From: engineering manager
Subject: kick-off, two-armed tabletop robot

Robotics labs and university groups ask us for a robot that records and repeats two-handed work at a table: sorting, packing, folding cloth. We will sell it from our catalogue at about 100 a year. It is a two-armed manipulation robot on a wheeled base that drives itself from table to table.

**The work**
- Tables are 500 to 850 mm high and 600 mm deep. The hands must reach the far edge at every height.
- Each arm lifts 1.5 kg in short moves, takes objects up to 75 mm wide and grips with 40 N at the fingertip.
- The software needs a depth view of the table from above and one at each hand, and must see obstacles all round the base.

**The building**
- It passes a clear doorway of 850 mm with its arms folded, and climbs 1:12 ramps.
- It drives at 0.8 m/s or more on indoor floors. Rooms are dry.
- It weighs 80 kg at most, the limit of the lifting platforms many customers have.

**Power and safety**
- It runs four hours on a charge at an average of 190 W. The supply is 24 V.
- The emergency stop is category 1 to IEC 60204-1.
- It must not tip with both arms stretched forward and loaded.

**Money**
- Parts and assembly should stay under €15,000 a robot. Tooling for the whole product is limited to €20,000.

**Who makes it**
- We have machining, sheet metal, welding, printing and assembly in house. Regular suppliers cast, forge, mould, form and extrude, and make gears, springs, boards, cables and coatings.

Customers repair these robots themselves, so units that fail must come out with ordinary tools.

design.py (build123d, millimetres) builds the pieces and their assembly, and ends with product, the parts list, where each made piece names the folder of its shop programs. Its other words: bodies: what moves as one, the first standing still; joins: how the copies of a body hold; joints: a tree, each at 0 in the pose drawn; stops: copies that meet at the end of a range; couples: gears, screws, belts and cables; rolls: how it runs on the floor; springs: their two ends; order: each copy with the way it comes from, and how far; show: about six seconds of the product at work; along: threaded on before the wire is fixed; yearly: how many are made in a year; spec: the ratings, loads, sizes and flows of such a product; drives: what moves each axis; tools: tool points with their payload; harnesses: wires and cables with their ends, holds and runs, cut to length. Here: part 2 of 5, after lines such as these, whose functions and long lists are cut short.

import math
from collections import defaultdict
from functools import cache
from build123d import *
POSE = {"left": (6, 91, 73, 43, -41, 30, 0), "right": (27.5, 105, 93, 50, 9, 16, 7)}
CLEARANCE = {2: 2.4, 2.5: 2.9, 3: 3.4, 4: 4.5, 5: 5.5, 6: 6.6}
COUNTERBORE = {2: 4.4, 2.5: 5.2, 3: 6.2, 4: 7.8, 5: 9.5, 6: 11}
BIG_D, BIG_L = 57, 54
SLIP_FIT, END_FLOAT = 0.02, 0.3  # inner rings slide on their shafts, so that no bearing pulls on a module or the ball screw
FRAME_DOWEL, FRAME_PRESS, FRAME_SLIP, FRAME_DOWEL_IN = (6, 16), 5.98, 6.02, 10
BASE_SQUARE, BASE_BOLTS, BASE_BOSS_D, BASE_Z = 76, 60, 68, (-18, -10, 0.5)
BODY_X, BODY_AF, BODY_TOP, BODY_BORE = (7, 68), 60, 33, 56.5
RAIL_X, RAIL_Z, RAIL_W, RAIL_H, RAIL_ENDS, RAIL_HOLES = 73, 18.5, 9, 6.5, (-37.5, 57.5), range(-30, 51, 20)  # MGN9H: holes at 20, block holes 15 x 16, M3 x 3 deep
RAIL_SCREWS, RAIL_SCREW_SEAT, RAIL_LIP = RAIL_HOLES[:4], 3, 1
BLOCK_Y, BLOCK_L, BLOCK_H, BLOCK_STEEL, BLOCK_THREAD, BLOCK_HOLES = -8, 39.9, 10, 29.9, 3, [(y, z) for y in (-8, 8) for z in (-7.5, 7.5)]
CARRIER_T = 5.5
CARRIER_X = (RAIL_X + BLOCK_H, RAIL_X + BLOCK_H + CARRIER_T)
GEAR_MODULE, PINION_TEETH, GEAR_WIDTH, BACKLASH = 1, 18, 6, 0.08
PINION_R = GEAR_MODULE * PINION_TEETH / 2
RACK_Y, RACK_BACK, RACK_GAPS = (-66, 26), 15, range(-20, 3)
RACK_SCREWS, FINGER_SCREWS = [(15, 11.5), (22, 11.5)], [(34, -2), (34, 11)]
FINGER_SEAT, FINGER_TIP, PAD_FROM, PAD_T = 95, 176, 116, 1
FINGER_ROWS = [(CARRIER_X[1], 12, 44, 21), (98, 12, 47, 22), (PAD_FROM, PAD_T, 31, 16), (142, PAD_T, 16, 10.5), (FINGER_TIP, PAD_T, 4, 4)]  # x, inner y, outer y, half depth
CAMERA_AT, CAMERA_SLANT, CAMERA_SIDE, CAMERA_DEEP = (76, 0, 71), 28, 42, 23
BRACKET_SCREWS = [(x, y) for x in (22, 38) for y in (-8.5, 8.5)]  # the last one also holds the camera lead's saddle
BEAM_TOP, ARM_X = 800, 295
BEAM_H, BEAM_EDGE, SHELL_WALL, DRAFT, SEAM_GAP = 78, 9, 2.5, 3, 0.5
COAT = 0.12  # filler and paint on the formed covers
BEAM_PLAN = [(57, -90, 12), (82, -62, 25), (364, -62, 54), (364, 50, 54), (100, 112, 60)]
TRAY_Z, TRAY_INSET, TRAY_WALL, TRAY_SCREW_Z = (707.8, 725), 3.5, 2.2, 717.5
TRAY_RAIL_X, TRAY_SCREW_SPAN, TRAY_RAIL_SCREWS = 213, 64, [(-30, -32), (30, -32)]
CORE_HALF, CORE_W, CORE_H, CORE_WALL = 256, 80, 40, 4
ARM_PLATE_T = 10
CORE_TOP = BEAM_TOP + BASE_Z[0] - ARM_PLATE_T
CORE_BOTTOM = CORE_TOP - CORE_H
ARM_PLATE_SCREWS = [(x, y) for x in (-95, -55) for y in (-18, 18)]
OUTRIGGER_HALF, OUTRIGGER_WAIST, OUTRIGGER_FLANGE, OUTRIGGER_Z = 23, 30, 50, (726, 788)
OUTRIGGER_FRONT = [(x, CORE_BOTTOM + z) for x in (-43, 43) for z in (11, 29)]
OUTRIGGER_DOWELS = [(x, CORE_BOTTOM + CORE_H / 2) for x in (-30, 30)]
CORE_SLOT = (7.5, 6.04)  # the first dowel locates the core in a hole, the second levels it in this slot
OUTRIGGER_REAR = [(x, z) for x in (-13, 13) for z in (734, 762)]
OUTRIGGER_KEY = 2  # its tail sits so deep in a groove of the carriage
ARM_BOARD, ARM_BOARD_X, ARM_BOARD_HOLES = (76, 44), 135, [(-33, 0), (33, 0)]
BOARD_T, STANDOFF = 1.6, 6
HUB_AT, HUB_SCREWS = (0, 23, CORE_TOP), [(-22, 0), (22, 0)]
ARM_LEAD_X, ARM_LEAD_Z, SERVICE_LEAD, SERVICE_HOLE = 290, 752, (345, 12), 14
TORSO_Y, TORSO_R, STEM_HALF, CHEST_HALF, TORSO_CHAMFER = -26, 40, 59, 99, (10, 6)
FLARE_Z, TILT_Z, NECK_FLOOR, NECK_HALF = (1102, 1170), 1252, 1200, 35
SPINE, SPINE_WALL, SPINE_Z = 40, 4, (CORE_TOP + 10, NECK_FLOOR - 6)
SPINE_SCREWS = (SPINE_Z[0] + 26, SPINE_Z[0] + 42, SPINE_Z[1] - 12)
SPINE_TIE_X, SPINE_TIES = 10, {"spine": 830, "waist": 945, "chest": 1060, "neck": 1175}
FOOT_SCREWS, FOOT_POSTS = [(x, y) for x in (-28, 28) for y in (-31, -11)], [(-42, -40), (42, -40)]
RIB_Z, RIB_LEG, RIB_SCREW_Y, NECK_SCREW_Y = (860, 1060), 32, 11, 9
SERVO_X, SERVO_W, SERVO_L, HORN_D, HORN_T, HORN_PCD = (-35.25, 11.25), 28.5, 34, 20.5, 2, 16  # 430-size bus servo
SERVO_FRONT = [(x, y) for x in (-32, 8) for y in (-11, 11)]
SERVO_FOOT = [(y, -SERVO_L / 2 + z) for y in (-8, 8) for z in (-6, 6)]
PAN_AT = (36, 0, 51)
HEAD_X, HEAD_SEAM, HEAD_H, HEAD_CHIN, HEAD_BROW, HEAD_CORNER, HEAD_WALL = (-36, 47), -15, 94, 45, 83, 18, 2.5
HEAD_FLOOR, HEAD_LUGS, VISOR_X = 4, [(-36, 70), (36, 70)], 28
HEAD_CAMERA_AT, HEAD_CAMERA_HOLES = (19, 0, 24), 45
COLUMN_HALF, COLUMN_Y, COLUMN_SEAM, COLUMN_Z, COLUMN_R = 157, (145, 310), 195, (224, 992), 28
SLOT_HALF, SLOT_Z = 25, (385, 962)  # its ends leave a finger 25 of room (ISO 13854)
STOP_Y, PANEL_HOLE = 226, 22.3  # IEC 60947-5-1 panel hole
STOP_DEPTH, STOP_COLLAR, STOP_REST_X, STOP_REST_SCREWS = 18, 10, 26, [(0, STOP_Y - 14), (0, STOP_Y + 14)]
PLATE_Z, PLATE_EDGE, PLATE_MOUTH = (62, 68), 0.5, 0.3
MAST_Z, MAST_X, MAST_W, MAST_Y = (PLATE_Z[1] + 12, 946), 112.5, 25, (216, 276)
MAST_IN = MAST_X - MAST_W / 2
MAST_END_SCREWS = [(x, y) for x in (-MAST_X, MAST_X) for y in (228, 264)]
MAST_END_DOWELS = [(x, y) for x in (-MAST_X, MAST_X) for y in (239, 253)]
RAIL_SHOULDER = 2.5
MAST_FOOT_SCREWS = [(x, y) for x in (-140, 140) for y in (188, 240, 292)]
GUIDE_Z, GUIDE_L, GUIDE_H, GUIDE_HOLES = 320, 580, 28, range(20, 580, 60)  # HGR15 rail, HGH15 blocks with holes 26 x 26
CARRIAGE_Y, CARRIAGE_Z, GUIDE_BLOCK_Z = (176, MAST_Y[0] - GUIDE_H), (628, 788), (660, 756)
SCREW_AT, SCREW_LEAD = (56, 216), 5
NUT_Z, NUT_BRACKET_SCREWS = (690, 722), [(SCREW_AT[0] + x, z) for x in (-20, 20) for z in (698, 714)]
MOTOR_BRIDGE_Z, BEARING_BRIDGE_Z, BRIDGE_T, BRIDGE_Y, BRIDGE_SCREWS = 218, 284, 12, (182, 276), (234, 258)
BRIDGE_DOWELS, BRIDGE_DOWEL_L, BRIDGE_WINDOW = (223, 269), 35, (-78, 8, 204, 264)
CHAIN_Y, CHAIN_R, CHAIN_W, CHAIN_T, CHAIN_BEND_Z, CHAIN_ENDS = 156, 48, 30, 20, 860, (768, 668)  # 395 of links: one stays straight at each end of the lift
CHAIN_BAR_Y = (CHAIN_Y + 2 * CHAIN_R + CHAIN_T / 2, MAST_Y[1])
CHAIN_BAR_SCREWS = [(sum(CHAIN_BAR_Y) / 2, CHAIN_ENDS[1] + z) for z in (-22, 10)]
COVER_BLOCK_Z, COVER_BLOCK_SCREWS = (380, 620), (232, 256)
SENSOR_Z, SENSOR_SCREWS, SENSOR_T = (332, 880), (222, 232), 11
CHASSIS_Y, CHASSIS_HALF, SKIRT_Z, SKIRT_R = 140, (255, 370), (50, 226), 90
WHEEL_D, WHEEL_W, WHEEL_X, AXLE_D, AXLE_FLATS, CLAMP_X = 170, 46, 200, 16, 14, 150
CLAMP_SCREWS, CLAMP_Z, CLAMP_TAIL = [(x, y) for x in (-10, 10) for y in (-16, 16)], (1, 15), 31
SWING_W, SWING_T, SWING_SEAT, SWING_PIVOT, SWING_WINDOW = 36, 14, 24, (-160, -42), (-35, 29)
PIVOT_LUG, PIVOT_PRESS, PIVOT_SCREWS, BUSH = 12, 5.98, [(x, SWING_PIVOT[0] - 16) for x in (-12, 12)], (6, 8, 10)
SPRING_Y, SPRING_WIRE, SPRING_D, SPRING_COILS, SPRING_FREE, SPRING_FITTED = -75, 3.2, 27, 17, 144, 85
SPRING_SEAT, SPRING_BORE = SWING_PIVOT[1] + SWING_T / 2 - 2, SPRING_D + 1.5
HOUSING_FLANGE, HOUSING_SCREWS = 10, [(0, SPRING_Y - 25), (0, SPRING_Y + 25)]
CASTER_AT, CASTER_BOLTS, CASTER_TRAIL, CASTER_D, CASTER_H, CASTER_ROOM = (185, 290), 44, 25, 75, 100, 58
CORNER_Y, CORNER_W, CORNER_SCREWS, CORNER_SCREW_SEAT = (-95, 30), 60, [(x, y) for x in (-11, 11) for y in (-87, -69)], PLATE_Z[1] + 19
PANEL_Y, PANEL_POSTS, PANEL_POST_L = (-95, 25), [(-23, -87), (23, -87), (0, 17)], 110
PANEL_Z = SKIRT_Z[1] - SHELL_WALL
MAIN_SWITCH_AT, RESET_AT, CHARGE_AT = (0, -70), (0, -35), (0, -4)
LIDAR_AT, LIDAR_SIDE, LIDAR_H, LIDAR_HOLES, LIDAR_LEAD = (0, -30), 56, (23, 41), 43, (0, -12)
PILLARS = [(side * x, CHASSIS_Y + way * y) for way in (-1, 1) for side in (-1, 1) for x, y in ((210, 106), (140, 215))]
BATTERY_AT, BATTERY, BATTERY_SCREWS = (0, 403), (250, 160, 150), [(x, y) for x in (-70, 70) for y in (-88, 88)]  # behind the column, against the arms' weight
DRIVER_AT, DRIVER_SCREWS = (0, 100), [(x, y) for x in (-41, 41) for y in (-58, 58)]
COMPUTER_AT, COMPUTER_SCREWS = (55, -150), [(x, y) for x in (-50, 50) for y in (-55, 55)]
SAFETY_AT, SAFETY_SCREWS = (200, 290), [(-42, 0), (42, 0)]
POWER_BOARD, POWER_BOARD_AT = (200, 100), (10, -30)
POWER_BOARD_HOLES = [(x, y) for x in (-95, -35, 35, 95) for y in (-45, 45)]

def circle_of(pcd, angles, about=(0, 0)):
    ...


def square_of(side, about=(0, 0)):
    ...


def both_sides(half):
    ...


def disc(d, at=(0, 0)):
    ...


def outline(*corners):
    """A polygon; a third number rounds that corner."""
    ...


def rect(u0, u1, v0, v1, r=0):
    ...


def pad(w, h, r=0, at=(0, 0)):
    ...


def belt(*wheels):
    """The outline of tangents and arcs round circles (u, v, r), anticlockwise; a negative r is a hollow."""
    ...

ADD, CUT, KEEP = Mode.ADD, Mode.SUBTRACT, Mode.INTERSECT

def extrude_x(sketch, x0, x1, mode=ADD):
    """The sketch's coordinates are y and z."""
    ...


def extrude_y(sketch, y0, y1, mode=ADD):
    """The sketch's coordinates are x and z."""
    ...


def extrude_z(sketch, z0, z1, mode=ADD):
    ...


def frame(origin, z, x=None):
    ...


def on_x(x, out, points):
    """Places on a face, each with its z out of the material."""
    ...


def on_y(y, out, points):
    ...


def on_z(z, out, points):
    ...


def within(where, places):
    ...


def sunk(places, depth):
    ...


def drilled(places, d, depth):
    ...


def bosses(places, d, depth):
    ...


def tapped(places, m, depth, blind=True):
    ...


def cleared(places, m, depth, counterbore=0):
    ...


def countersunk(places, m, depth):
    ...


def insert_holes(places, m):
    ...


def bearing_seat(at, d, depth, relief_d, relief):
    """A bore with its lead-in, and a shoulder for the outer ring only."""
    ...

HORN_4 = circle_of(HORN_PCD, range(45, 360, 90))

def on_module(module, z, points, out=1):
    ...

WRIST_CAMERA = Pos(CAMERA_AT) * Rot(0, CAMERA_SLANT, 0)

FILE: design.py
def make_rack():
    pitch, slope = math.pi * GEAR_MODULE, math.tan(math.radians(20))
    tip, root = PINION_R - GEAR_MODULE, PINION_R + 1.25 * GEAR_MODULE
    half = lambda z: pitch / 4 + BACKLASH / 2 - (z - PINION_R) * slope
    with BuildPart() as p:
        extrude_x(rect(*RACK_Y, tip, RACK_BACK), CARRIER_X[1], CARRIER_X[1] + GEAR_WIDTH)
        with BuildSketch(Plane.YZ.offset(CARRIER_X[1])):
            with Locations(*[((k + 0.5) * pitch, 0) for k in RACK_GAPS]):
                Polygon(*both_sides([(half(tip), tip), (half(root), root)]), align=None)
        extrude(amount=GEAR_WIDTH, mode=CUT)
        cleared(on_x(CARRIER_X[1] + GEAR_WIDTH, 1, RACK_SCREWS), 2.5, GEAR_WIDTH)
    return p.part


BLOCK_SCREWS, CARRIER_EDGE, RACK_LEDGE = [(BLOCK_Y + y, RAIL_Z + z) for y, z in BLOCK_HOLES], 6.6, 3


def make_finger_carrier():
    heel, low = BLOCK_Y - 12.5, 0.4 - CARRIER_EDGE
    with BuildPart() as p:
        extrude_x(outline((heel, CARRIER_EDGE, 1), (11, CARRIER_EDGE, 3.5), (11, low, 2), (42, low, 2), (42, 20, 2), (5, 30.5, 2), (heel, 30.5, 2)), *CARRIER_X)
        extrude_x(rect(heel, RACK_Y[1], RACK_BACK, RACK_BACK + RACK_LEDGE), CARRIER_X[1], CARRIER_X[1] + RACK_LEDGE)  # it sets the mesh and backs the rack
        countersunk(on_x(CARRIER_X[1], 1, BLOCK_SCREWS), 3, CARRIER_T)
        drilled(on_x(CARRIER_X[1], 1, [(RAIL_SCREWS[-1], RAIL_Z)]), COUNTERBORE[3], CARRIER_T)  # for the driver
        tapped(on_x(CARRIER_X[1], 1, RACK_SCREWS), 2.5, CARRIER_T, blind=False)
        tapped(on_x(CARRIER_X[1], 1, FINGER_SCREWS), 3, CARRIER_T, blind=False)
    return p.part


def finger_half_depth(x):
    a, b = next((a, b) for a, b in zip(FINGER_ROWS, FINGER_ROWS[1:]) if x <= b[0])
    return a[3] + (b[3] - a[3]) * (x - a[0]) / (b[0] - a[0])


def make_finger():
    root, rim, rib = CARRIER_X[1], 2.2, 0.9
    with BuildPart() as p:
        loft([Plane.YZ.offset(x) * rect(inner, outer, -half, half) for x, inner, outer, half in FINGER_ROWS], ruled=True)
        for x0, x1, floor in ((103, 117, 13), (119, 143, 4), (145, 168, 3)):  # open pockets between the ribs
            for side in (-1, 1):
                extrude_y(outline((x0, side * rib, 0.8), (x1, side * rib, 0.8), (x1, side * (finger_half_depth(x1) - rim), 0.8), (x0, side * (finger_half_depth(x0) - rim), 0.8)), floor, 50, CUT)
        extrude_x(rect(0, 50, -30, 0.4 - CARRIER_EDGE), root, root + GEAR_WIDTH + 0.8, CUT)  # the other finger's rack passes
        extrude_x(rect(0, RACK_Y[1] + 0.4, 7.6, RACK_BACK + RACK_LEDGE + 0.4), root, root + GEAR_WIDTH + 3, CUT)  # its own rack's tail
        cleared(on_x(FINGER_TIP, 1, FINGER_SCREWS), 3, FINGER_TIP - root, FINGER_TIP - FINGER_SEAT)
    return p.part


def make_finger_pad():
    edge = [(x, finger_half_depth(x) - 0.5) for x in (PAD_FROM + 1, FINGER_ROWS[3][0], FINGER_TIP)]
    with BuildPart() as p:
        extrude_z(outline(*[(x, -z) for x, z in edge], *reversed(edge)), 0, PAD_T)
    return p.part


CAMERA_SCREWS, CAMERA_LEAD_Z, BRACKET_T, BRACKET_FOOT = [(-10, 8), (10, 8)], -11, 3, 5


def make_camera_bracket():
    """A hood round the camera, on two slanted stems and a foot."""
    side, back = CAMERA_SIDE + 4.6, -CAMERA_DEEP / 2 - BRACKET_T
    corner = lambda x, z: tuple((WRIST_CAMERA * Pos(x, 0, z)).position)[::2]
    with BuildPart() as p:
        extrude_z(rect(18, 66, -12.4, 12.4, 3), BODY_TOP, BODY_TOP + BRACKET_FOOT)
        for y in (-12.4, 7.4):
            extrude_y(outline((45, BODY_TOP + 1), (65, BODY_TOP + 1), corner(8, 1 - side / 2), corner(back + 0.5, 1 - side / 2)), y, y + 5)
        extrude(WRIST_CAMERA * (Plane.YZ.offset(back) * pad(side, side, 3)), CAMERA_DEEP + BRACKET_T)
        extrude(WRIST_CAMERA * (Plane.YZ.offset(back + BRACKET_T) * pad(CAMERA_SIDE + 0.6, CAMERA_SIDE + 0.6, 2)), CAMERA_DEEP + 10, mode=CUT)
        extrude(WRIST_CAMERA * (Plane.YZ.offset(back) * pad(24, 16, 2, (0, CAMERA_LEAD_Z))), BRACKET_T, mode=CUT)
        countersunk(within(WRIST_CAMERA, on_x(back, -1, CAMERA_SCREWS)), 3, BRACKET_T)
        cleared(on_z(BODY_TOP + BRACKET_FOOT, 1, BRACKET_SCREWS), 3, BRACKET_FOOT)
    return p.part


# ================================================================ beam
def tub(plan, height, edge):
    """A drafted solid on a plan, with a rounded top edge: the shape of a formed cover."""
    with BuildPart() as p:
        extrude(plan, height, dir=(0, 0, 1))
        draft(p.faces().filter_by(lambda f: abs(f.normal_at().Z) < 0.01), Plane.XY, DRAFT)
        fillet(p.edges().group_by(Axis.Z)[-1], edge)
    return p.part


def beam_plan(inset):
    with BuildSketch() as s:
        add(outline(*both_sides(BEAM_PLAN)))
        if inset:
            offset(amount=-inset)
    return s.sketch


def beam_form(inset=0):
    return tub(beam_plan(inset), BEAM_H - inset, BEAM_EDGE - inset)


def beam_rear(side):
    """On the beam cover's rear wall, beside the notch of an arm's leads; x points down."""
    (x0, y0, _), (x1, y1, _) = BEAM_PLAN[3:]
    slant = math.atan((y1 - y0) / (x0 - x1))
    rim = Pos(side * (ARM_LEAD_X - 22), y0 + (x0 - ARM_LEAD_X + 22) * math.tan(slant), 0)
    return rim * Rot(0, 0, -side * math.degrees(slant)) * Rot(DRAFT, 0, 0) * frame((0, COAT, 10), Y, -Z)


def make_beam_cover():
    """Its rim lies at z = 0."""
    rim = BEAM_TOP - BEAM_H
    with BuildPart() as p:
        add(beam_form())
        add(beam_form(SHELL_WALL), mode=CUT)
        drilled(on_z(BEAM_H, 1, [(-ARM_X, 0), (ARM_X, 0)]), BASE_BOSS_D + 1.5, 5)
        extrude_z(rect(-34, 34, TORSO_Y - 27, TORSO_Y + 33, 6), BEAM_H - 5, BEAM_H, CUT)  # spine and head leads
        cleared(on_z(BEAM_H, 1, FOOT_POSTS), 4, 5)
        extrude_y(rect(-OUTRIGGER_WAIST - 2, OUTRIGGER_WAIST + 2, -10, OUTRIGGER_Z[1] + 1 - rim), 90, 130, CUT)
        for side in (-1, 1):
            extrude_y(pad(16, 2 * (ARM_LEAD_Z + 8 - rim), 0, (side * ARM_LEAD_X, 0)), 40, 90, CUT)  # arm leads
            cleared([beam_rear(side)], 3, SHELL_WALL + 1)
    return p.part


def tray_form(inset=0):
    """Bottom up, as it is formed."""
    return tub(beam_plan(TRAY_INSET + inset), TRAY_Z[1] - TRAY_Z[0] - inset, 5.5 - inset)


TRAY = Pos(0, 0, TRAY_Z[1]) * Rot(0, 180, 0)
TRAY_FRONT = Pos(0, BEAM_PLAN[1][1] + TRAY_INSET, TRAY_Z[1]) * Rot(DRAFT, 0, 0)
TRAY_POST = (0, CORE_W / 2 + 7)


def tray_screws(x):
    return within(TRAY_FRONT, on_y(0, -1, [(x + u, TRAY_SCREW_Z - TRAY_Z[1]) for u in (-TRAY_SCREW_SPAN, TRAY_SCREW_SPAN)]))


def make_beam_tray():
    with BuildPart() as p:
        add(tray_form())
        add(tray_form(TRAY_WALL), mode=CUT)
        cleared(sunk(within(TRAY.inverse(), tray_screws(-TRAY_RAIL_X) + tray_screws(TRAY_RAIL_X)), -1), 3, TRAY_WALL + 2)
        cleared(within(TRAY.inverse(), on_z(TRAY_Z[0], -1, [TRAY_POST])), 4, TRAY_WALL)
        drilled(within(TRAY.inverse(), on_z(TRAY_Z[0], -1, [SERVICE_LEAD])), SERVICE_HOLE, TRAY_WALL)
    return p.part


def make_tray_rail():
    with BuildPart() as p:
        extrude_z(pad(2 * TRAY_SCREW_SPAN + 12, 10, 2, (0, -38)), CORE_BOTTOM - 6, CORE_BOTTOM)
        extrude_z(pad(72, 16, 2, (0, -34)), CORE_BOTTOM - 6, CORE_BOTTOM)
        for x in (-TRAY_SCREW_SPAN, TRAY_SCREW_SPAN):
            extrude_z(rect(x - 6, x + 6, -60, -40), TRAY_SCREW_Z - 4.5, CORE_BOTTOM)
        split(bisect_by=Plane(sunk(tray_screws(0), TRAY_WALL)[0]), keep=Keep.BOTTOM)
        insert_holes(sunk(tray_screws(0), TRAY_WALL), 3)
        cleared(on_z(CORE_BOTTOM - 6, -1, TRAY_RAIL_SCREWS), 4, 6)
    return p.part


ARM_PLATES = [Pos(ARM_X, 0, CORE_TOP), Pos(-ARM_X, 0, CORE_TOP) * Rot(0, 0, 180)]
ARM_BOARDS = [frame((side * ARM_BOARD_X, CORE_W / 2 + STANDOFF, CORE_TOP - CORE_H / 2), (0, 1, 0), (side, 0, 0)) for side in (1, -1)]


def core_tube():
    middle = (0, CORE_TOP - CORE_H / 2)
    with BuildPart() as p:
        extrude_x(pad(CORE_W, CORE_H, 0, middle), -CORE_HALF, CORE_HALF)
        extrude_x(pad(CORE_W - 2 * CORE_WALL, CORE_H - 2 * CORE_WALL, 0, middle), -CORE_HALF, CORE_HALF, CUT)
    return p.part


def make_beam_core():
    with BuildPart() as p:
        add(core_tube())
        for plate in ARM_PLATES:  # each screw has a hole for head and driver in the opposite wall
            cleared(within(plate, on_z(-CORE_H, -1, ARM_PLATE_SCREWS)), 6, CORE_H, CORE_WALL)
        cleared(on_y(-CORE_W / 2, -1, OUTRIGGER_FRONT), 6, CORE_W, CORE_WALL)
        drilled(on_y(CORE_W / 2, 1, OUTRIGGER_DOWELS[:1]), FRAME_SLIP, CORE_WALL)
        with BuildSketch(Plane.XZ.offset(-CORE_W / 2)):
            with Locations(OUTRIGGER_DOWELS[1]):
                SlotOverall(*CORE_SLOT)
        extrude(amount=CORE_WALL, mode=CUT)
        tapped(on_z(CORE_TOP, 1, FOOT_SCREWS), 4, CORE_WALL, blind=False)
        cleared(within(Pos(HUB_AT), on_z(-CORE_H, -1, HUB_SCREWS)), 3, CORE_H, CORE_WALL)  # the hub is changed from below, with the tray off
        for side, board in zip((1, -1), ARM_BOARDS):
            tapped(within(board, on_z(-STANDOFF, 1, ARM_BOARD_HOLES)), 3, CORE_WALL, blind=False)
            tapped(within(Pos(side * TRAY_RAIL_X, 0, 0), on_z(CORE_BOTTOM, -1, TRAY_RAIL_SCREWS)), 4, CORE_WALL, blind=False)
    return p.part


def make_arm_plate():
    with BuildPart() as p:
        extrude_z(rect(-105, BASE_SQUARE / 2, -BASE_SQUARE / 2, BASE_SQUARE / 2, 8), 0, ARM_PLATE_T)
        extrude_z(disc(BIG_D + 1), 0, ARM_PLATE_T, CUT)
        tapped(on_z(ARM_PLATE_T, 1, square_of(BASE_BOLTS)), 5, ARM_PLATE_T, blind=False)
        tapped(on_z(ARM_PLATE_T, 1, ARM_PLATE_SCREWS), 6, ARM_PLATE_T, blind=False)
    return p.part


CHAIN_SCREWS = [[(x, z + 10) for x in (-8, 8)] for z in CHAIN_ENDS]
CHAIN_TIES = [(0, z - 8) for z in CHAIN_ENDS]


def make_outrigger():
    """Carries the beam through the column's slot; the lift cables pass through its well."""
    front, rear = CORE_W / 2, CARRIAGE_Y[0] + OUTRIGGER_KEY
    well = (front + 14, CHAIN_Y + CHAIN_T / 2)
    with BuildPart() as p:
        extrude_z(outline(*both_sides([(OUTRIGGER_FLANGE, front), (OUTRIGGER_FLANGE, well[0]), (OUTRIGGER_WAIST, well[0], 8.5), (OUTRIGGER_WAIST, 120, 8.5), (OUTRIGGER_HALF, 134, 8.5), (OUTRIGGER_HALF, rear)])), *OUTRIGGER_Z)
        extrude_z(rect(-18, 18, *well, 8.5), *OUTRIGGER_Z, CUT)
        extrude_z(rect(-18, 18, well[1] - 25, well[1], 3), CHAIN_ENDS[0], OUTRIGGER_Z[1], CUT)
        extrude_x(rect(well[0] + 9, 104, 738, 776, 8.5), -OUTRIGGER_FLANGE, OUTRIGGER_FLANGE, CUT)
        tapped(on_y(front, -1, OUTRIGGER_FRONT), 6, well[0] - front, blind=False)
        drilled(on_y(front, -1, OUTRIGGER_DOWELS), FRAME_PRESS, FRAME_DOWEL_IN + 0.5)
        tapped(on_y(rear, 1, OUTRIGGER_REAR), 6, 18, blind=False)
        tapped(on_y(rear, 1, CHAIN_SCREWS[0] + CHAIN_TIES[:1]), 3, rear - well[1], blind=False)
        drilled(on_y(front, -1, CHAIN_SCREWS[0] + CHAIN_TIES[:1]), CLEARANCE[4], well[0] - front + 2)  # for the driver
        tapped(on_z(OUTRIGGER_Z[0], -1, [TRAY_POST]), 4, 10)
    return p.part


# ================================================================ torso and head
SPINE_BORE = SPINE - 2 * SPINE_WALL


def make_spine_foot():
    with BuildPart() as p:
        extrude_z(rect(-48, 48, TORSO_Y - 22, TORSO_Y + 22, 5), CORE_TOP, SPINE_Z[0])
        extrude_z(pad(SPINE_BORE - 0.2, SPINE_BORE - 0.2, 3, (0, TORSO_Y)), SPINE_Z[0], SPINE_SCREWS[1] + 7)
        bosses(on_z(BEAM_TOP - SHELL_WALL, 1, FOOT_POSTS), 10, BEAM_TOP - SHELL_WALL - SPINE_Z[0])
        tapped(on_z(BEAM_TOP - SHELL_WALL, 1, FOOT_POSTS), 4, 10)
        cleared(on_z(SPINE_Z[0], 1, FOOT_SCREWS), 4, SPINE_Z[0] - CORE_TOP)
        for side in (-1, 1):
            tapped(on_x(side * (SPINE_BORE / 2 - 0.1), side, [(TORSO_Y, z) for z in SPINE_SCREWS[:2]]), 5, 10)
    return p.part


def make_spine():
    with BuildPart() as p:
        extrude_z(pad(SPINE, SPINE, 0, (0, TORSO_Y)), *SPINE_Z)
        extrude_z(pad(SPINE_BORE, SPINE_BORE, 0, (0, TORSO_Y)), *SPINE_Z, CUT)
        cleared(on_x(SPINE / 2, 1, [(TORSO_Y, z) for z in SPINE_SCREWS[:2]]), 5, SPINE)
        cleared(on_x(SPINE / 2, 1, [(TORSO_Y + NECK_SCREW_Y, SPINE_SCREWS[2])]), 4, SPINE)
        tapped(on_x(SPINE / 2, 1, [(TORSO_Y + RIB_SCREW_Y, z) for z in RIB_Z]), 4, SPINE, blind=False)
        tapped(on_y(TORSO_Y + SPINE / 2, 1, [(-SPINE_TIE_X, SPINE_TIES["neck"])]), 3, SPINE_WALL, blind=False)
    return p.part


def torso_section(half, inset):
    """One quarter of the torso's section, from the seam round the chamfer to the face."""
    wide, deep = TORSO_CHAMFER
    side = half - (TORSO_R - deep) * math.tan(math.radians(DRAFT))
    return [(half - inset, 0), (side - inset, deep - TORSO_R + 0.57 * inset, 5.5 - inset), (side - wide - 0.28 * inset, inset - TORSO_R, 5.5 - inset)]


def torso_form(inset=0, below=0):
    """The front half of the torso as a solid, its seam at y = 0."""
    kink = 0.27 * inset
    rows = [(BEAM_TOP + 0.5 - below, STEM_HALF), (FLARE_Z[0] + kink, STEM_HALF), (FLARE_Z[1] + kink, CHEST_HALF), (TILT_Z, CHEST_HALF)]
    with BuildPart() as p:
        sections = [Plane.XY.offset(z) * outline(*both_sides(torso_section(half, inset))) for z, half in rows]
        extrude(sections[0], rows[1][0] - rows[0][0], dir=(0, 0, 1))
        loft(sections[1:3], ruled=True)
        extrude(sections[2], rows[3][0] - rows[2][0], dir=(0, 0, 1))
        revolve(sections[3], Axis((0, 0, TILT_Z), (-1, 0, 0)), 90)
    return p.part


def neck_opening():
    return outline(*both_sides([(NECK_HALF - 9, NECK_FLOOR, 6), (NECK_HALF, NECK_FLOOR + 9, 6), (NECK_HALF, TILT_Z + 60)]))


def torso_blank():
    with BuildPart() as p:
        add(torso_form())
        add(torso_form(SHELL_WALL, 1), mode=CUT)
        split(bisect_by=Plane.XZ.offset(SEAM_GAP / 2))
    return p.part


def make_torso_front():
    with BuildPart() as p:
        add(torso_blank())
        extrude_y(neck_opening(), -TORSO_R - 1, 1, CUT)
    return p.part


RIB_INSERTS = [(-26, 0), (26, 0)]


def make_torso_rear():
    with BuildPart() as p:
        add(torso_blank())
        cleared(on_y(-TORSO_R, -1, [(x, z) for x, _ in RIB_INSERTS for z in RIB_Z]), 4, SHELL_WALL)
    return p.part


def make_torso_rib():
    """Bonded into the front shell; it forks round the spine, and the rear shell screws to its legs."""
    inside = TORSO_R - SHELL_WALL
    with BuildPart() as p:
        extrude_z(rect(-RIB_LEG, RIB_LEG, -inside, inside), -7, 7)
        extrude_y(pad(80, 30, 4), -inside, 3 - inside)
        extrude_z(rect(-SPINE / 2, SPINE / 2, -SPINE / 2 - 0.3, inside), -7, 7, CUT)
        cleared(on_x(RIB_LEG, 1, [(RIB_SCREW_Y, 0)]), 4, 2 * RIB_LEG)
        insert_holes(on_y(inside, 1, RIB_INSERTS), 4)
    return p.part


NECK = Pos(0, TORSO_Y, TILT_Z) * Rot(0, 0, -90)  # x forward, y to the left
TILT_SERVO = frame((0, SERVO_L / 2, 0), (0, 1, 0), (0, 0, 1))
PAN_SERVO = frame((0, 0, HEAD_FLOOR), (0, 0, -1), (0, 1, 0))
NECK_INSERTS = [p for side in (-1, 1) for p in on_y(side * (SPINE_BORE / 2 - 0.2), side, [(-NECK_SCREW_Y, SPINE_SCREWS[2] - TILT_Z)])]


def make_neck_base():
    """Plugs the spine, carries the tilt servo and lines the recess in the chest."""
    floor, under, plug = NECK_FLOOR - TILT_Z, SPINE_Z[1] - TILT_Z, SPINE_SCREWS[2] - TILT_Z - 8
    r, half = TORSO_R - SHELL_WALL - 0.8, NECK_HALF - 0.5
    with BuildPart() as p:
        extrude_z(rect(-SPINE / 2, r, -half, half), under, floor)
        for side in (-1, 1):
            extrude_y(outline((-SPINE / 2, floor), (r, floor), (r, r, r - 0.1), (0, r), (-SPINE / 2, 28)), side * (half - 2), side * half)
        extrude_y(disc(24), -50, 50, CUT)  # for the driver
        extrude_z(pad(SPINE_BORE - 0.4, SPINE_BORE - 0.4, 3), plug, under)
        chamfer(p.edges().group_by(Axis.Z)[0], 1)
        extrude_z(pad(SERVO_W, SERVO_L, 3), floor, SERVO_X[0])
        cleared(within(TILT_SERVO, on_x(plug, -1, SERVO_FOOT)), 2.5, SERVO_X[0] - plug, SERVO_X[0] - plug - 4)
        insert_holes(NECK_INSERTS, 4)
    return p.part


YOKE_IN, YOKE_T, PAN_GRIP, HORN_THREAD = SERVO_L / 2 + HORN_T, 5, 7, 4
PAN_HORN_Z = PAN_AT[2] + HEAD_FLOOR - HORN_T


def make_neck_yoke():
    top = PAN_AT[2] - 1.5
    with BuildPart() as p:
        extrude_y(belt((0, 0, 16), (PAN_AT[0] + 13, top - 5, 5), (PAN_AT[0] - 13, top - 2, 2)), -YOKE_IN - YOKE_T, YOKE_IN + YOKE_T)
        extrude_y(rect(-20, 60, -20, top - 6), -YOKE_IN, YOKE_IN, CUT)
        extrude_z(disc(HORN_D + 0.5, PAN_AT[:2]), top, PAN_HORN_Z)
        cleared(within(Pos(PAN_AT[0], 0, 0), on_z(top - 6, -1, HORN_4)), 2, 12, PAN_HORN_Z - top + 6 - PAN_GRIP)
        for side in (-1, 1):
            cleared(on_y(side * (YOKE_IN + YOKE_T), side, HORN_4), 2, YOKE_T)
    return p.part


def head_section(inset=0):
    with BuildSketch() as s:
        add(outline(*both_sides([(HEAD_CHIN, 0, HEAD_CORNER), (HEAD_BROW, HEAD_H, HEAD_CORNER)])))
        if inset:
            offset(amount=-inset)
    return s.sketch


HEAD_CAMERA_SCREWS = on_x(HEAD_CAMERA_AT[0] - 3, -1, [(side * HEAD_CAMERA_HOLES / 2, HEAD_CAMERA_AT[2]) for side in (-1, 1)])


def make_head_hood():
    with BuildPart() as p:
        extrude_x(head_section(), HEAD_SEAM, HEAD_X[1])
        fillet(p.edges().group_by(Axis.X)[-1], 1.8)
        chamfer(p.edges().group_by(Axis.X)[0], 0.5)
        extrude_x(head_section(HEAD_WALL), HEAD_SEAM, HEAD_X[1], CUT)
        extrude_z(rect(HEAD_SEAM, HEAD_CAMERA_AT[0], -36, 14), 1.5, HEAD_FLOOR)  # servo pad
        extrude_x(rect(-28, 28, 1, 32, 0), HEAD_CAMERA_AT[0] - 3, HEAD_CAMERA_AT[0])  # camera wall
        for y, z in HEAD_LUGS:
            extrude_x(disc(9, (y, z)), HEAD_SEAM, VISOR_X - 3)
            extrude_x(rect(y - 1.2, y + 1.2, z, HEAD_H - 1), HEAD_SEAM + 5, VISOR_X - 3)
        insert_holes(on_x(HEAD_SEAM, -1, HEAD_LUGS) + on_x(VISOR_X - 3, 1, HEAD_LUGS), 3)
        extrude_z(disc(HORN_D + 1.5), 0, HEAD_FLOOR, CUT)
        cleared(on_module(PAN_SERVO, HEAD_FLOOR, SERVO_FRONT), 2.5, HEAD_FLOOR, 1.5)
        countersunk(HEAD_CAMERA_SCREWS, 3, 3)
    return p.part


def make_head_back():
    with BuildPart() as p:
        extrude_x(head_section(), HEAD_X[0], HEAD_SEAM)
        fillet(p.edges().group_by(Axis.X)[0], 4)
        chamfer(p.edges().group_by(Axis.X)[-1], 0.5)
        extrude_x(head_section(HEAD_WALL + 0.3), HEAD_SEAM, HEAD_SEAM + 3)  # lip
        extrude_x(rect(-80, 80, 0, 42), HEAD_SEAM, HEAD_SEAM + 3, CUT)
        extrude_x(head_section(HEAD_WALL), HEAD_X[0] + HEAD_WALL, HEAD_SEAM - 2, CUT)
        extrude_x(head_section(HEAD_WALL + 1.8), HEAD_SEAM - 2, HEAD_SEAM + 3, CUT)
        bosses(on_x(HEAD_SEAM, 1, HEAD_LUGS), 10, HEAD_SEAM - HEAD_X[0] - 1)
        cleared(on_x(HEAD_X[0], -1, HEAD_LUGS), 3, HEAD_SEAM - HEAD_X[0], HEAD_SEAM - HEAD_X[0] - 3)
        extrude_z(rect(HEAD_X[0] + 4, HEAD_SEAM + 5, -26, 26, 4), -1, 6, CUT)  # head leads
        for z in range(30, 55, 6):  # vents
            extrude_x(pad(50, 2.4, 1, (0, z)), HEAD_X[0], HEAD_X[0] + HEAD_WALL, CUT)
    return p.part


def visor_outline(grow=0):
    return outline(*both_sides([(49 + grow, 54 - grow, 5 + grow), (57 + grow, 85 + grow, 7 + grow)]))


def make_head_face():
    """A deep-set visor above, the camera's slot in the chin."""
    front = HEAD_X[1] - 0.5
    mouth = lambda grow: outline(*both_sides([(55 + grow, 44 - grow, 5 + grow), (74 + grow, HEAD_H - 4.8 + grow, 13 + grow)]))
    with BuildPart() as p:
        extrude_x(head_section(HEAD_WALL + 0.3), front - 2, front)
        loft([Plane.YZ.offset(VISOR_X - 3) * visor_outline(1.5), Plane.YZ.offset(front - 1) * mouth(1.5)], ruled=True)
        loft([Plane.YZ.offset(VISOR_X) * visor_outline(), Plane.YZ.offset(front) * mouth(0)], ruled=True, mode=CUT)
        loft([Plane.YZ.offset(x) * pad(w, h, h / 2 - 0.1, (0, HEAD_CAMERA_AT[2])) for x, w, h in ((front - 2, 78, 14), (front, 81, 17))], ruled=True, mode=CUT)
        countersunk(on_x(VISOR_X, 1, HEAD_LUGS), 3, 3)
    return p.part


VISOR_T = 1.5


def make_visor():
    with BuildPart() as p:
        extrude_z(visor_outline(-0.5), 0, VISOR_T)
    return p.part

# ================================================================ column
COLUMN_FRONT = frame((0, COLUMN_SEAM - SEAM_GAP / 2, 0), (0, -1, 0), (1, 0, 0))  # each cover's y is the height, its z the pull
COLUMN_REAR = frame((0, COLUMN_SEAM + SEAM_GAP / 2, 0), (0, 1, 0), (-1, 0, 0))
COLUMN_DEPTHS = (COLUMN_SEAM - COLUMN_Y[0], COLUMN_Y[1] - COLUMN_SEAM)
STOP_BUTTON = Pos(0, COLUMN_SEAM, COLUMN_Z[1]) * Rot(-DRAFT, 0, 0) * Pos(0, STOP_Y - COLUMN_SEAM, 0)


def column_form(depth, inset=0):
    return tub(rect(inset - COLUMN_HALF, COLUMN_HALF - inset, COLUMN_Z[0] - 45 + inset, COLUMN_Z[1] - inset, COLUMN_R + 6 - inset), depth - inset, COLUMN_R - inset)


def column_screws(side, z):
    """On the drafted side walls: the front cover's screw, then the rear cover's."""
    return [Pos(side * COLUMN_HALF, COLUMN_SEAM, z) * Rot(0, 0, side * way * DRAFT) * on_x(0, side, [(way * 14, 0)])[0] for way in (-1, 1)]


def column_blank(depth):
    with BuildPart() as p:
        add(column_form(depth))
        add(column_form(depth, SHELL_WALL), mode=CUT)
        split(bisect_by=Plane.XZ.offset(-COLUMN_Z[0]), keep=Keep.BOTTOM)
    return p.part


def column_cover(k, where):
    add(column_blank(COLUMN_DEPTHS[k]))
    cleared(sunk([where.inverse() * column_screws(side, z)[k] for side in (-1, 1) for z in COVER_BLOCK_Z], -1), 4, SHELL_WALL + 2)


def make_column_front():
    with BuildPart() as p:
        column_cover(0, COLUMN_FRONT)
        extrude_z(rect(-SLOT_HALF, SLOT_HALF, *SLOT_Z, 8), 0, COLUMN_DEPTHS[0], CUT)
    return p.part


def make_column_rear():
    with BuildPart() as p:
        column_cover(1, COLUMN_REAR)
        drilled(sunk([COLUMN_REAR.inverse() * STOP_BUTTON], -1), PANEL_HOLE, SHELL_WALL + 2)
    return p.part


def make_cover_block():
    out = MAST_X + MAST_W / 2
    with BuildPart() as p:
        extrude_z(outline((out, 222), (142, 208), (142, COLUMN_SEAM - 21), (COLUMN_HALF, COLUMN_SEAM - 21), (COLUMN_HALF, 218), (out + 8, 226), (out + 8, 264), (out, 264)), -8, 8)
        for seat in sunk(column_screws(1, 0), SHELL_WALL):
            split(bisect_by=Plane(seat), keep=Keep.BOTTOM)
        insert_holes(sunk(column_screws(1, 0), SHELL_WALL), 4)
        cleared(on_x(out + 8, 1, [(y, 0) for y in COVER_BLOCK_SCREWS]), 4, 8)
    return p.part


MAST_CROSS_SCREWS = [(y, z + BRIDGE_T / 2) for z in (MOTOR_BRIDGE_Z, BEARING_BRIDGE_Z) for y in BRIDGE_SCREWS] + CHAIN_BAR_SCREWS
MAST_CROSS_DOWELS = [(y, z + BRIDGE_T / 2) for z in (MOTOR_BRIDGE_Z, BEARING_BRIDGE_Z) for y in BRIDGE_DOWELS]


def make_mast():
    """Left and right are one piece: the side holes go through. Sides, ends and the rail's seat with its shoulder are milled."""
    with BuildPart() as p:
        extrude_z(rect(-MAST_W / 2, MAST_W / 2, *MAST_Y), *MAST_Z)
        extrude_z(rect(7.5, MAST_W / 2, MAST_Y[0] - RAIL_SHOULDER, MAST_Y[0]), *MAST_Z)
        drilled(on_x(MAST_W / 2, 1, MAST_CROSS_DOWELS), FRAME_PRESS, MAST_W)
        tapped(on_y(MAST_Y[0], -1, [(0, GUIDE_Z + z) for z in GUIDE_HOLES]), 4, 9)
        for z, out in zip(MAST_Z, (-1, 1)):
            tapped(on_z(z, out, [(0, y) for _, y in MAST_END_SCREWS[:2]]), 6, 16)
            drilled(on_z(z, out, [(0, y) for _, y in MAST_END_DOWELS[:2]]), FRAME_SLIP, FRAME_DOWEL[1] - FRAME_DOWEL_IN + 1)
        cleared(on_x(MAST_W / 2, 1, MAST_CROSS_SCREWS), 5, MAST_W)
        tapped(on_x(MAST_W / 2, 1, [(y, z) for y in COVER_BLOCK_SCREWS for z in COVER_BLOCK_Z]), 4, MAST_W, blind=False)
        tapped(on_x(-MAST_W / 2, -1, [(y, z) for y in SENSOR_SCREWS for z in SENSOR_Z]), 3, 6)
    return p.part


def make_mast_foot():
    with BuildPart() as p:
        extrude_z(rect(-150, 150, 178, 302, 10), PLATE_Z[1], MAST_Z[0])
        cleared(on_z(PLATE_Z[1], -1, MAST_END_SCREWS), 6, BRIDGE_T, 6.5)
        cleared(on_z(MAST_Z[0], 1, MAST_FOOT_SCREWS), 6, BRIDGE_T)
        drilled(on_z(MAST_Z[0], 1, MAST_END_DOWELS), FRAME_PRESS, BRIDGE_T)
    return p.part


TOP_BEARING = (10, 26, 8)  # bearing 6000
TOP_SEAT = 25.98  # 26 N7


def make_mast_head():
    """The energy chain rises into its notch."""
    notch, half = CHAIN_W / 2 + 4, MAST_X + MAST_W / 2
    with BuildPart() as p:
        extrude_z(outline(*both_sides([(notch, 258, 8), (notch, BRIDGE_Y[0], 3), (half, BRIDGE_Y[0], 6), (half, MAST_Y[1], 6), (80, MAST_Y[1], 20), (50, 294, 20)])), MAST_Z[1], MAST_Z[1] + BRIDGE_T)
        drilled(on_z(MAST_Z[1], -1, MAST_END_DOWELS), FRAME_PRESS, BRIDGE_T)
        for x in (-STOP_REST_X, STOP_REST_X):
            tapped(within(Pos(x, 0, 0), on_z(MAST_Z[1], -1, STOP_REST_SCREWS)), 4, BRIDGE_T, blind=False)
        bearing_seat(on_z(MAST_Z[1], -1, [SCREW_AT])[0], TOP_SEAT, TOP_BEARING[2] + 0.5, 22, BRIDGE_T)
        cleared(on_z(MAST_Z[1] + BRIDGE_T, 1, MAST_END_SCREWS), 6, BRIDGE_T, 6.5)
        tapped(on_z(MAST_Z[1], -1, [BUFFER_AT]), 6, BRIDGE_T, blind=False)
    return p.part


STOP_REST_SEAT = MAST_Z[1] + BRIDGE_T + 8


def make_stop_rest():
    """One stands on each side of the stop switch, and takes a blow on it from the cover to the mast head."""
    foot = MAST_Z[1] + BRIDGE_T
    with BuildPart() as p:
        extrude_z(pad(14, 44, 3, (0, STOP_Y)), foot, COLUMN_Z[1])
        split(bisect_by=Plane(STOP_BUTTON).offset(-SHELL_WALL - 0.2), keep=Keep.BOTTOM)
        cleared(on_z(COLUMN_Z[1], 1, STOP_REST_SCREWS), 4, COLUMN_Z[1] - foot, COLUMN_Z[1] - STOP_REST_SEAT)
    return p.part


def bridge():
    extrude_z(rect(-MAST_IN, MAST_IN, *BRIDGE_Y), 0, BRIDGE_T)
    extrude_z(rect(*BRIDGE_WINDOW, 9), 0, BRIDGE_T, CUT)
    for side in (-1, 1):
        tapped(on_x(side * MAST_IN, side, [(y, BRIDGE_T / 2) for y in BRIDGE_SCREWS]), 5, 12)
        drilled(on_x(side * MAST_IN, side, [(y, BRIDGE_T / 2) for y in BRIDGE_DOWELS]), FRAME_SLIP, BRIDGE_DOWEL_L - MAST_W + 1)


SERVO_BOLTS = circle_of(70, range(45, 360, 90))  # 60 mm servo flange with a 50 pilot
SUPPORT_BOLTS = circle_of(44, range(45, 360, 90))  # FK12 support unit
NUT_BOLTS = circle_of(38, (45, 135, 225, 315))  # DIN 69051 nut, 16 x 5
SERVO_PILOT, SUPPORT_PILOT, PILOT_FIT = 50, 36, 0.05
BUFFER_AT, BUFFER_H = (-82, 190), 30  # well aside of the slot


def make_motor_bridge():
    with BuildPart() as p:
        bridge()
        bearing_seat(on_z(0, -1, [SCREW_AT])[0], SERVO_PILOT + PILOT_FIT, 4, 36, BRIDGE_T)
        tapped(within(Pos(SCREW_AT), on_z(0, -1, SERVO_BOLTS)), 5, BRIDGE_T, blind=False)
    return p.part


def make_bearing_bridge():
    with BuildPart() as p:
        bridge()
        bearing_seat(Pos(*SCREW_AT, BRIDGE_T), SUPPORT_PILOT + PILOT_FIT, BRIDGE_T, 30, 1)
        tapped(within(Pos(SCREW_AT), on_z(BRIDGE_T, 1, SUPPORT_BOLTS)), 4, BRIDGE_T, blind=False)
        tapped(on_z(BRIDGE_T, 1, [BUFFER_AT]), 6, BRIDGE_T, blind=False)
    return p.part


def make_chain_bar():
    with BuildPart() as p:
        extrude_y(rect(-MAST_IN, MAST_IN, CHAIN_ENDS[1] - 30, CHAIN_ENDS[1] + 20), *CHAIN_BAR_Y)
        tapped(on_y(CHAIN_BAR_Y[0], -1, CHAIN_SCREWS[1] + CHAIN_TIES[1:]), 3, 8)
        for side in (-1, 1):
            tapped(on_x(side * MAST_IN, side, CHAIN_BAR_SCREWS), 5, 12)
    return p.part


GUIDE_BLOCK_SCREWS = [p for x in (-MAST_X, MAST_X) for z in GUIDE_BLOCK_Z for p in square_of(26, (x, z))]


def make_carriage():
    front, rear = CARRIAGE_Y
    with BuildPart() as p:
        extrude_y(rect(-133, 133, *CARRIAGE_Z, 6), front, rear)
        extrude_y(rect(-65, 18, 650, 716, 10), front, rear, CUT)
        extrude_y(rect(-OUTRIGGER_HALF - SLIP_FIT, OUTRIGGER_HALF + SLIP_FIT, *CARRIAGE_Z), front, front + OUTRIGGER_KEY, CUT)
        cleared(on_y(front, -1, GUIDE_BLOCK_SCREWS), 4, rear - front)
        cleared(on_y(front, -1, NUT_BRACKET_SCREWS), 5, rear - front)
        cleared(on_y(rear, 1, OUTRIGGER_REAR), 6, rear - front)
    return p.part


def make_nut_bracket():
    with BuildPart() as p:
        extrude_z(rect(SCREW_AT[0] - 27, SCREW_AT[0] + 27, CARRIAGE_Y[1], SCREW_AT[1] + 21, 2), *NUT_Z)
        bearing_seat(Pos(*SCREW_AT, NUT_Z[1]), 28.1, NUT_Z[1] - NUT_Z[0], 20, 1)
        tapped(within(Pos(SCREW_AT), on_z(NUT_Z[1], 1, NUT_BOLTS)), 5, 12)
        tapped(on_y(CARRIAGE_Y[1], -1, NUT_BRACKET_SCREWS), 5, 10)
    return p.part


# ================================================================ chassis
def shifted(at, points):
    return [(at[0] + x, at[1] + y) for x, y in points]


CLAMPS = [(side * CLAMP_X, CHASSIS_Y) for side in (1, -1)]
CASTERS = [(side * CASTER_AT[0], CHASSIS_Y + way * CASTER_AT[1]) for side in (-1, 1) for way in (-1, 1)]
CORNERS = [Pos(at) * Rot(0, 0, 0 if at[1] > CHASSIS_Y else 180) for at in CASTERS]
LIDAR_CORNERS, SWITCH_CORNER = CORNERS[1:3], CORNERS[3]  # two scanners, rear right and front left, see all round
CHASSIS_TAPS = {
    6: MAST_FOOT_SCREWS + [tuple((corner * Pos(p)).position)[:2] for corner in CORNERS for p in CORNER_SCREWS],
    5: shifted(BATTERY_AT, BATTERY_SCREWS) + [p for at in CLAMPS for p in shifted(at, PIVOT_SCREWS + HOUSING_SCREWS)],
    4: shifted(DRIVER_AT, DRIVER_SCREWS) + shifted(COMPUTER_AT, COMPUTER_SCREWS) + shifted(SAFETY_AT, SAFETY_SCREWS),
    3: shifted(POWER_BOARD_AT, POWER_BOARD_HOLES),
}


def chassis_outline():
    """A cross, whose open corners leave the casters room to swivel."""
    (x, y), (u, v) = (half - 6 for half in CHASSIS_HALF), (c - CASTER_ROOM for c in CASTER_AT)
    inner, near, far, long = CLAMP_X - SWING_W / 2 - 4, WHEEL_X - WHEEL_W / 2 - 6, WHEEL_X + WHEEL_W / 2 + 6, WHEEL_D / 2 + 7
    front, rear = SWING_WINDOW
    well = outline((near, -long, 8), (far, -long, 8), (far, long, 8), (near, long, 8), (near, rear, 2), (inner, rear, 3), (inner, front, 3), (near, front, 2))
    well += [disc(SPRING_BORE + 0.5, (CLAMP_X, SPRING_Y)), rect(inner - 34, near, -20, 14, 8)]  # for the spring, and for the motor's leads
    wells = [well, well.mirror(Plane.YZ)]
    cross = outline(*both_sides([(u, -y, 10), (u, -v, 20), (x, -v, 10), (x, v, 10), (u, v, 20), (u, y, 10)]))
    with BuildSketch() as s:
        with Locations((0, CHASSIS_Y)):
            add(cross)
            add(wells, mode=CUT)
    return s.sketch


def chassis_blank():
    thickness = PLATE_Z[1] - PLATE_Z[0]
    with BuildPart() as p:
        extrude_z(chassis_outline(), 0, thickness)
        for m, points in CHASSIS_TAPS.items():
            tapped(on_z(thickness, 1, points), m, thickness, blind=False)
        cleared(on_z(thickness, 1, PILLARS), 4, thickness)
    return p.part


def make_chassis_plate():
    """On both faces the cut edges and the threads' mouths are broken, for hands, the motors' leads and the powder coat."""
    with BuildPart() as p:
        add(chassis_blank())
        rims = [w for f in p.faces().filter_by(Plane.XY) for w in f.wires() if w.bounding_box().size.X > SPRING_BORE]
        chamfer([e for w in rims for e in w.edges()], PLATE_EDGE)
        chamfer(p.edges().filter_by(GeomType.CIRCLE).filter_by(lambda e: e.is_closed and round(2 * e.radius, 2) in CHASSIS_TAPS), PLATE_MOUTH)
    return p.part


PLATE_UNDER, PLATE_TOP = (z - WHEEL_D / 2 for z in PLATE_Z)


def swing_to(y, z, height):
    """By how many degrees a point has to turn upward about the pivot to stand so high above it."""
    u, v = y - SWING_PIVOT[0], z - SWING_PIVOT[1]
    return round(math.degrees(math.asin(height / math.hypot(u, v)) - math.atan2(v, u)), 2)


# Down, the clamp's tail lands on the plate; up, the arm meets the plate from below.
SWING_RANGE = (swing_to(CLAMP_TAIL, CLAMP_Z[0], PLATE_TOP - SWING_PIVOT[1]), -swing_to(SWING_WINDOW[0], PLATE_UNDER, SWING_T / 2))


def make_axle_clamp():
    """Squeezes the flats of a hub motor's axle, which lies at z = 0, into the swing arm."""
    with BuildPart() as p:
        extrude_z(rect(-SWING_W / 2, SWING_W / 2, -SWING_SEAT, CLAMP_TAIL, 2), *CLAMP_Z)
        extrude_x(pad(AXLE_D + 0.1, AXLE_FLATS), -SWING_W / 2, SWING_W / 2, CUT)
        cleared(on_z(CLAMP_Z[1], 1, CLAMP_SCREWS), 6, CLAMP_Z[1])
    return p.part


def make_swing_arm():
    half, nose, top = SWING_W / 2, SWING_PIVOT[0] - 8, -CLAMP_Z[0]
    low, high = SWING_PIVOT[1] - SWING_T / 2, SWING_PIVOT[1] + SWING_T / 2
    with BuildPart() as p:
        extrude_x(outline((nose, low, 5), (12, low, 8), (SWING_SEAT, -22, 8), (SWING_SEAT, top), (-SWING_SEAT, top), (-SWING_SEAT, high, 6.5), (nose, high, 5)), -half, half)
        extrude_z(pad(PIVOT_LUG + 0.3, 44, 5.5, (0, nose)), low, high, CUT)
        extrude_x(pad(AXLE_D + 0.1, AXLE_FLATS), -half, half, CUT)
        extrude_x(disc(BUSH[1], SWING_PIVOT), -half, half, CUT)
        extrude_z(disc(SPRING_BORE, (0, SPRING_Y)), SPRING_SEAT, high, CUT)
        tapped(on_z(top, 1, CLAMP_SCREWS), 6, 17)
    return p.part


PIVOT_FOOT = 10


def make_pivot_block():
    y, z = SWING_PIVOT
    with BuildPart() as p:
        extrude_z(rect(-SWING_W / 2, SWING_W / 2, y - 22, y - 10), PLATE_UNDER - PIVOT_FOOT, PLATE_UNDER)
        extrude_z(rect(-PIVOT_LUG / 2, PIVOT_LUG / 2, y - 22, y + 8), z - 7, PLATE_UNDER)
        extrude_x(disc(PIVOT_PRESS, SWING_PIVOT), -PIVOT_LUG, PIVOT_LUG, CUT)
        cleared(on_z(PLATE_UNDER - PIVOT_FOOT, -1, PIVOT_SCREWS), 5, PIVOT_FOOT)
    return p.part


def make_spring_housing():
    """It stands on the plate, guides the spring and holds it down."""
    roof = SPRING_SEAT + SPRING_FITTED
    with BuildPart() as p:
        extrude_z(pad(SWING_W, 62, 6, (0, SPRING_Y)), PLATE_TOP, PLATE_TOP + HOUSING_FLANGE)
        extrude_z(disc(SWING_W - 1, (0, SPRING_Y)), PLATE_TOP, roof + 4)
        bearing_seat(on_z(PLATE_TOP, -1, [(0, SPRING_Y)])[0], SPRING_BORE, roof - PLATE_TOP, 18, 4)
        cleared(on_z(PLATE_TOP + HOUSING_FLANGE, 1, HOUSING_SCREWS), 5, HOUSING_FLANGE)
    return p.part


def make_caster_bracket():
    (heel, toe), top, step = CORNER_Y, PANEL_Z - PANEL_POST_L, -CASTER_ROOM - 2
    with BuildPart() as p:
        extrude_x(outline((heel, PLATE_Z[1]), (step, PLATE_Z[1]), (step, CASTER_H, 9), (toe, CASTER_H), (toe, top), (heel, top)), -CORNER_W / 2, CORNER_W / 2)
        cleared(on_z(top, 1, CORNER_SCREWS), 6, top - PLATE_Z[1], top - CORNER_SCREW_SEAT)
        tapped(on_z(top, 1, square_of(CASTER_BOLTS)), 5, top - CASTER_H, blind=False)
        tapped(on_z(top, 1, PANEL_POSTS), 5, 8.5)
    return p.part


def panel_outline(grow=0):
    x, (near, far) = CORNER_W / 2 + grow, PANEL_Y
    return outline(*both_sides([(x, near - grow, 6 + grow), (x, far + grow, 20 + grow)]))


def panel_blank(*openings):
    with BuildSketch() as s:
        add(panel_outline())
        with Locations(*openings):
            Circle(PANEL_HOLE / 2, mode=CUT)
        with Locations(*PANEL_POSTS):
            Circle(CLEARANCE[5] / 2, mode=CUT)
    return s.sketch


def switch_panel_outline():
    return panel_blank(MAIN_SWITCH_AT, RESET_AT, CHARGE_AT)


def make_switch_panel():
    with BuildPart() as p:
        extrude_z(switch_panel_outline(), 0, SHELL_WALL)
    return p.part


def lidar_panel_outline():
    return panel_blank(*shifted(LIDAR_AT, [LIDAR_LEAD]))


def make_lidar_panel():
    with BuildPart() as p:
        extrude_z(lidar_panel_outline(), 0, SHELL_WALL)
        cleared(on_z(SHELL_WALL, 1, square_of(LIDAR_HOLES, LIDAR_AT)), 2.5, SHELL_WALL)
    return p.part


def make_wheel_spring():
    return make_ring(SPRING_D - 2 * SPRING_WIRE, SPRING_D, 0, SPRING_FITTED)


PILLAR_D, PILLAR_L = 14, SKIRT_Z[1] - SHELL_WALL - PLATE_Z[1]


def make_pillar():
    with BuildPart() as p:
        extrude_z(disc(PILLAR_D), 0, PILLAR_L)
        tapped(on_z(0, -1, [(0, 0)]) + on_z(PILLAR_L, 1, [(0, 0)]), 4, 12)
    return p.part


SKIRT = Pos(0, CHASSIS_Y, SKIRT_Z[0])


def skirt_form(way, inset=0):
    """Each half is formed with a waste end beyond the joint."""
    x, y = CHASSIS_HALF[0] - inset, CHASSIS_HALF[1] - inset
    plan = outline((-x, inset - 45, 36 - inset), (x, inset - 45, 36 - inset), (x, y, SKIRT_R - inset), (-x, y, SKIRT_R - inset))
    return tub(Rot(0, 0, 90 - 90 * way) * plan, SKIRT_Z[1] - SKIRT_Z[0] - inset, 25 - inset)


def on_skirt(points):
    return within(SKIRT.inverse(), on_z(SKIRT_Z[1], 1, points))


def skirt_blank(way):
    with BuildPart() as p:
        add(skirt_form(way))
        add(skirt_form(way, SHELL_WALL), mode=CUT)
        split(bisect_by=Plane((0, way * SEAM_GAP / 2, 0), z_dir=(0, way, 0)))
    return p.part


def skirt(way):
    add(skirt_blank(way))
    cleared(on_skirt([p for p in PILLARS if way * (p[1] - CHASSIS_Y) > 0]), 4, SHELL_WALL)
    for corner in (*LIDAR_CORNERS, SWITCH_CORNER):  # the panels stay on the chassis, so no wire holds a skirt
        extrude_z(Pos(0, -CHASSIS_Y) * corner * panel_outline(1), PANEL_Z - SKIRT_Z[0] - 2, SKIRT_Z[1], CUT)


def make_skirt_front():
    with BuildPart() as p:
        skirt(-1)
        for x in range(-35, 36, 14):  # vents over the computer
            extrude_z(pad(7, 50, 3.4, (COMPUTER_AT[0] + x, COMPUTER_AT[1] - CHASSIS_Y)), PANEL_Z - SKIRT_Z[0] - 2, SKIRT_Z[1], CUT)
    return p.part


def make_skirt_rear():
    top = SKIRT_Z[1] - SKIRT_Z[0]
    with BuildPart() as p:
        skirt(1)
        extrude_z(rect(-COLUMN_HALF - 2, COLUMN_HALF + 2, -50, COLUMN_Y[1] + 2 - CHASSIS_Y, COLUMN_R), top - 5, top, CUT)
    return p.part


# ================================================================ circuit boards
def bare_board(size, holes):
    with BuildPart() as p:
        extrude_z(pad(*size), 0, BOARD_T)
        drilled(on_z(BOARD_T, 1, holes), 3.2, BOARD_T)
    return p.part


def make_arm_board():
    return bare_board(ARM_BOARD, ARM_BOARD_HOLES)


def make_power_board():
    return bare_board(POWER_BOARD, POWER_BOARD_HOLES)


# ================================================================ bought parts
# Sockets: width, height and depth of each kind; then for each unit their kind, place, way out and row
SOCKETS = {"XT90 2": (21, 10, 2), "XT60 2": (15.5, 8.2, 2), "XT30 2": (10.2, 5.2, 6), "MR60 3": (20, 8, 2), "JST VH 2": (7.9, 8.5, 7), "JST EH 4": (12, 3.8, 4.5), "Micro-Fit 2x5": (16, 7, 7),
           "USB-A": (12.5, 5.1, 12), "USB-C": (8.4, 2.6, 6.5), **{f"JST XH {n}": (2.3 + 2.5 * n, 5.7, 5) for n in (2, 3, 6)}, **{f"pluggable 3.81 {n}": (1 + 3.8 * n, 7, 7) for n in (2, 4, 5)}}
HUB, DRIVER, COMPUTER, SAFETY, LIFT_DRIVER_HALF = (64, 30, 14), (68, 130, 32), (130, 96, 62), (76, 45, 111), 19
X, Y, Z = Vector(1, 0, 0), Vector(0, 1, 0), Vector(0, 0, 1)
PORTS = {
    "Battery": {"out": ("XT90 2", (75, -BATTERY[1] / 2, 60), -Y, Z), "charge": ("XT30 2", (BATTERY[0] / 2, 23, 85), X, Y)},
    "Computer": {name: (kind, (-COMPUTER[0] / 2, y, z), -X, Y) for name, kind, y, z in (
        ("usb", "USB-A", -8, 44), ("buses", "JST XH 6", 16, 44), ("can", "JST XH 2", 36, 44), ("supply", "JST VH 2", 36, 14), ("inputs", "JST XH 3", 36, 30), ("lidar 1", "USB-A", -8, 16), ("lidar 2", "USB-A", -32, 30))},
    "Wheel driver": {**{name: (kind, (15, y, DRIVER[2]), Z, X) for name, kind, y in (("supply", "XT60 2", -45), ("stop", "JST XH 2", -20), ("can", "JST XH 2", 35))},
                     **{f"{side} {name}": (kind, (s * DRIVER[0] / 2, y, 19), X * s, Y) for side, s in zip(POSE, (1, -1)) for name, kind, y in (("phases", "MR60 3", -38), ("signals", "Micro-Fit 2x5", -8))}},
    "Safety relay": {name: (f"pluggable 3.81 {n}", (x, y, SAFETY[2]), Z, Y) for name, n, x, y in (("board", 5, -28, -9), ("stop", 4, -5, 0), ("reset", 2, 18, 10))},
    "Lidar": {"usb": ("USB-C", (*LIDAR_LEAD, 0), -Z, X)},
    "Wrist camera": {"usb": ("USB-C", (-CAMERA_DEEP / 2, 0, CAMERA_LEAD_Z), -X, Z)},
    "Lift servo": {name: (kind, (-46, s * LIFT_DRIVER_HALF, z), Y * s, X) for name, kind, s, z in (("supply", "XT30 2", 1, -63), ("can in", "JST XH 2", 1, -83), ("limits", "JST XH 6", 1, -106), ("stop", "JST XH 2", -1, -93), ("can out", "JST XH 2", -1, -113))},
    "USB hub": {name: ("JST XH 2" if name == "supply" else "USB-C", (s * HUB[0] / 2, 9.5 * k, HUB[2] / 2), X * s, Z) for s, names in ((1, ("service", "left", "supply")), (-1, ("head", "right", "uplink"))) for k, name in enumerate(names, -1)},
    "Neck servo": {name: ("JST EH 4", (-20, -SERVO_W / 2, z), -Y, X) for name, z in (("a", -9), ("b", -25))},
    "Head camera": {"usb": ("USB-C", (0, 36, 0), -X, Z)},
}
